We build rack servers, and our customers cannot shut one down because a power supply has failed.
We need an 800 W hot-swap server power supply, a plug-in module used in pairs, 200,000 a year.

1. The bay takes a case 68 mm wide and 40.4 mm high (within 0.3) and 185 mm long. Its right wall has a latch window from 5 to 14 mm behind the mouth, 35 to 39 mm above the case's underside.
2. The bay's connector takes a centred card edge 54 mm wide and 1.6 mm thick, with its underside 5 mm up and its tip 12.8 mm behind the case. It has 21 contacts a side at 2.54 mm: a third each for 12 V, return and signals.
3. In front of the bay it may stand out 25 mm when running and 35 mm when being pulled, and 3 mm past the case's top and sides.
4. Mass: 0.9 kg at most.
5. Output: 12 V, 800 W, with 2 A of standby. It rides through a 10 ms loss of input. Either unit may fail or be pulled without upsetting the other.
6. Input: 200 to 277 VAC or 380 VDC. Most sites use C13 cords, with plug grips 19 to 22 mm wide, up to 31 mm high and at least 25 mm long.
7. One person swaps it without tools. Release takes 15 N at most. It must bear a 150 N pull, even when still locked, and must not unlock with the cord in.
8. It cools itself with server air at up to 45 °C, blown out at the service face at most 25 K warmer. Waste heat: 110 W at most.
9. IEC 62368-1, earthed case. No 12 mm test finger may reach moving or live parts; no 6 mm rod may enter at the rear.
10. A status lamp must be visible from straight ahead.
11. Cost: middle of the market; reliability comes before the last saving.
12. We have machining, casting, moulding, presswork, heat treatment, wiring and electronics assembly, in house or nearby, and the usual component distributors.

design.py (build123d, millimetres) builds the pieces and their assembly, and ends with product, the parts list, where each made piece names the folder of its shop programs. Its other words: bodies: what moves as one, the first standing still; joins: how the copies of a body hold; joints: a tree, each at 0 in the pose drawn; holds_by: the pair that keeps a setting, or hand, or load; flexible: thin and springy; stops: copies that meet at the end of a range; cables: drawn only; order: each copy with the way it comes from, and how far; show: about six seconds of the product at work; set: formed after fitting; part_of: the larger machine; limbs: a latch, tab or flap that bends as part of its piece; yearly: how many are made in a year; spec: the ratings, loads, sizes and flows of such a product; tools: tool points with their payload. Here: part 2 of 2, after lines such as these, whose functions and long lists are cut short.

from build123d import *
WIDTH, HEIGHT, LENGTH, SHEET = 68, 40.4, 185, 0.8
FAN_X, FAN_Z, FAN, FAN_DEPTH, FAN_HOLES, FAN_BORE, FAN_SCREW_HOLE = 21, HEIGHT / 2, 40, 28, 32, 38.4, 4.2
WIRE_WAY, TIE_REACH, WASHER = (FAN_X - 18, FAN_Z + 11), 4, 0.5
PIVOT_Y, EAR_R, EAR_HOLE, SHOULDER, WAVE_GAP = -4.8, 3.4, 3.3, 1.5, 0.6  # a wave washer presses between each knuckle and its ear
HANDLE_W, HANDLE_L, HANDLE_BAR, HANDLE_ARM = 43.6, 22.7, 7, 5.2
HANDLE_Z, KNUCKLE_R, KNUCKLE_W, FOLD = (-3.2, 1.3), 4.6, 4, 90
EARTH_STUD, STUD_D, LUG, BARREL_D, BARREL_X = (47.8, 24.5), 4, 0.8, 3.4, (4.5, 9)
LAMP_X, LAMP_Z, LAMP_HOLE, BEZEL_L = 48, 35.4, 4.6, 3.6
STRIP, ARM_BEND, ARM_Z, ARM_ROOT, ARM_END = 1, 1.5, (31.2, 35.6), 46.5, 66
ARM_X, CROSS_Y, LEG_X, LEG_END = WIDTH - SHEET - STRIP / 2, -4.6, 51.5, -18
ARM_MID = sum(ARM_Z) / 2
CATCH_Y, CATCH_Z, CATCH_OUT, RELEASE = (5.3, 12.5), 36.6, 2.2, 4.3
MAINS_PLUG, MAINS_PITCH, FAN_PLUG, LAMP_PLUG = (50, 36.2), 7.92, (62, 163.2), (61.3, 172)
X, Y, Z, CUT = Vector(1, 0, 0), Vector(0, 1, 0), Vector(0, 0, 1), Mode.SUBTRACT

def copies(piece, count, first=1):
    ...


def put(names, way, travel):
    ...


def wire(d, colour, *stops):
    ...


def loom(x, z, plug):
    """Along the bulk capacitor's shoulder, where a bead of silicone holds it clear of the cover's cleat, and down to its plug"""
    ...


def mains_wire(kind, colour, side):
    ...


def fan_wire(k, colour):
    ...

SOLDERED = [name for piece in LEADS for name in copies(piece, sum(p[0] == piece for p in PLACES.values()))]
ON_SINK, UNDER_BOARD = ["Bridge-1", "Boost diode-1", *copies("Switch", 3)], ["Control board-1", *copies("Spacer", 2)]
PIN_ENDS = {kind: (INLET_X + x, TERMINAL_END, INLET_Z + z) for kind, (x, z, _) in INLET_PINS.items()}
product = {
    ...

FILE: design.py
    "joins": [*[[name, "Base-1", "press"] for name in [*copies("Standoff", 4), "Earth stud-1"]],  # clinched: the sheet flows into a groove under the head
              *[["Handle-1", name, "overmould"] for name in copies("Insert", 2)],
              *[[name, "Main board-1", "solder"] for name in SOLDERED + UNDER_BOARD],
              *[[name, "Main board-1", "glue"] for name in ["Bulk capacitor-1", "Boost choke-1", "Main transformer-1"]],
              *[[name, "Latch arm-1", "stake"] for name in ["Release tab-1", "Interlock-1", *copies("Rivet", 2)]],
              *[[name, "Base-1", "glue"] for name in ["Insulator-1", "Gap pad-1"]],
              *[[name, "Fan frame-1", "press"] for name in copies("Cable tie", 2)],
              ["Lid film-1", "Cover-1", "glue"], ["Panel rivet-1", "Base-1", "stake"],
              ["Inlet-1", "Base-1", "snap"], ["Bezel-1", "Base-1", "snap"], ["Lamp-1", "Bezel-1", "press"],
              ["Top label-1", "Cover-1", "glue"], ["Side label-1", "Cover-1", "glue"], ["Hub label-1", "Base-1", "glue"]],
    "joints": [{"name": "fold", "type": "hinge", "on": "case", "moves": "handle", "at": [FAN_X, PIVOT_Y, FAN_Z], "axis": [-1, 0, 0], "range": [0, FOLD],
                "holds_by": ["Friction washer-1", "Base-1"]},
               {"name": "fan", "type": "hinge", "on": "case", "moves": "rotor", "at": [FAN_X, 15, FAN_Z], "axis": [0, -1, 0]}],
    # The leaf bends all along its length, not at one line
    "limbs": [{"name": "latch", "of": "Latch arm-1", "box": [[45, -20, 20], [75, ARM_ROOT, 40]], "at": [ARM_X, ARM_ROOT, ARM_MID], "axis": [0, 0, -1],
               "range": [0, RELEASE], "with": ["Release tab-1", "Interlock-1"]}],
    "stops": [{"joint": "fold", "at": 0, "between": ["Handle-1", "Base-1"]}, {"joint": "fold", "at": FOLD, "between": ["Handle-1", "Base-1"]},
              {"joint": "latch", "at": RELEASE, "between": ["latch", "Base-1"]}],
    "cables": [mains_wire("line", "brown", -1), mains_wire("neutral", "blue", 1),
               wire(2, "#8fb32a", (PIN_ENDS["earth"], (0.3, 1, -0.6)), ((EARTH_STUD[0] + BARREL_X[1], EARTH_STUD[1], SHEET + WASHER + BARREL_D / 2), -X)),
               *[fan_wire(k, colour) for k, colour in enumerate(("red", "blue", "black", "yellow"))],
               # The fan's four wires and the lamp's two pass the mains parts in sleeves of 0.4 wall
               wire(3, "black", ((WIRE_WAY[0], SHEET + FAN_DEPTH, WIRE_WAY[1]), (0.5, 1, 0.3)),
                    *[((FAN_X + s * FAN_HOLES / 2, SHEET + FAN_DEPTH + TIE_REACH, FAN_Z + FAN_HOLES / 2), X) for s in (-1, 1)], *loom(55.5, 37.4, FAN_PLUG)),
               wire(2.6, "black", ((LAMP_X, BEZEL_L + 5, LAMP_Z), Y), *loom(58.3, 36.1, LAMP_PLUG))],
    "order": [
        {"put": ["Base-1"]}, put(["Panel rivet-1"], X, 6), put([*copies("Standoff", 4), "Earth stud-1"], -Z, 8),
        put(["Insulator-1"], Z, 45), put(["Gap pad-1"], Z, 45),
        {"group": "sink", "steps": [{"put": ["Heat sink-1"]}, put(["Thermal pad-1"], X, 12), put(ON_SINK, X, 12),
                                    put(copies("Wave washer", 5), X, 12), put(copies("Device screw", 5), X, 15)]},
        {"group": "board", "steps": [{"put": ["Main board-1"]}, put(UNDER_BOARD, -Z, 5), put(copies("Sink washer", 2), Z, 5), put(["@sink"], Z, 10),
                                     put(copies("Board screw", 2, 5), -Z, 8), put([name for name in SOLDERED if name not in ON_SINK], Z, 40)]},
        put(["@board"], Z, 45), put(copies("Board screw", 4), Z, 40), put(copies("Case screw", 2, 9), -Z, 6),
        put(["Toothed washer-1"], Z, 40), put(["Earth lug-1"], Z, 40), put(["Earth nut-1"], Z, 40),
        put(["Inlet-1", *copies("Inlet pin", 2), "Earth pin-1"], -Y, 35), put(["Bezel-1"], -Y, 12), put(["Lamp-1"], Y, 8),
        put(["Fan frame-1", "Fan rotor-1"], Z, 45), put(copies("Fan washer", 4), -Y, 10), put(copies("Fan screw", 4), -Y, 15), put(copies("Cable tie", 2), Y, 5),
        {"group": "grip", "steps": [{"put": ["Handle-1"]}, put(["Insert-1"], -X, 8), put(["Insert-2"], X, 8)]},
        put(["@grip"], -Y, 15), put(copies("Friction washer", 2), Z, 9), put(["Pivot screw-1"], -X, 10), put(["Pivot screw-2"], X, 10),
        put(["Grille-1"], Y, 25), put(copies("Case screw", 2), -X, 6),
        {"group": "release", "steps": [{"put": ["Latch arm-1"]}, put(["Interlock-1"], -Y, 6), put(["Release tab-1"], -Y, 12)]},
        {"group": "lid", "steps": [{"put": ["Cover-1"]}, put(["@release"], -X, 6), put(copies("Rivet", 2), X, 6), put(["Lid film-1"], -Z, 35)]},
        {"put": ["@lid"], "path": [[0.7, 0, 0], [0, 0, 45]]}, put(copies("Case screw", 3, 3), -X, 6), put(copies("Case screw", 3, 6), X, 6),
        put(copies("Case screw", 2, 11), -Z, 6), put(["Top label-1"], Z, 5), put(["Side label-1"], X, 5), put(["Hub label-1"], -Y, 10)],
    "show": [{"light": True, "move": {"fan": 1440}, "seconds": 2, "steady": True}, {"move": {"fold": FOLD}, "seconds": 1}, {"move": {"fold": 0}, "seconds": 1},
             {"move": {"latch": RELEASE}, "seconds": 1}, {"move": {"latch": 0}, "seconds": 1}],
    "spec": {"size": [WIDTH + CATCH_OUT + 1.5, 225.3, HEIGHT], "grams": 790, "volts": 277, "watts": 800,
             "mates": [["Inlet-1", "C14"], ["Base-1", "fan 40 seat"]],
             "swap": {"pull": [0, -1, 0], "grip": "Handle-1", "release": "latch", "tools": False},
             "loads": [{"on": "Handle-1", "newtons": 150, "way": [0, -1, 0], "at": [FAN_X, PIVOT_Y - HANDLE_L + HANDLE_BAR, FAN_Z]}],
             "air": {"in": [0, 1, 0], "watts": 100, "rise": 20}}}
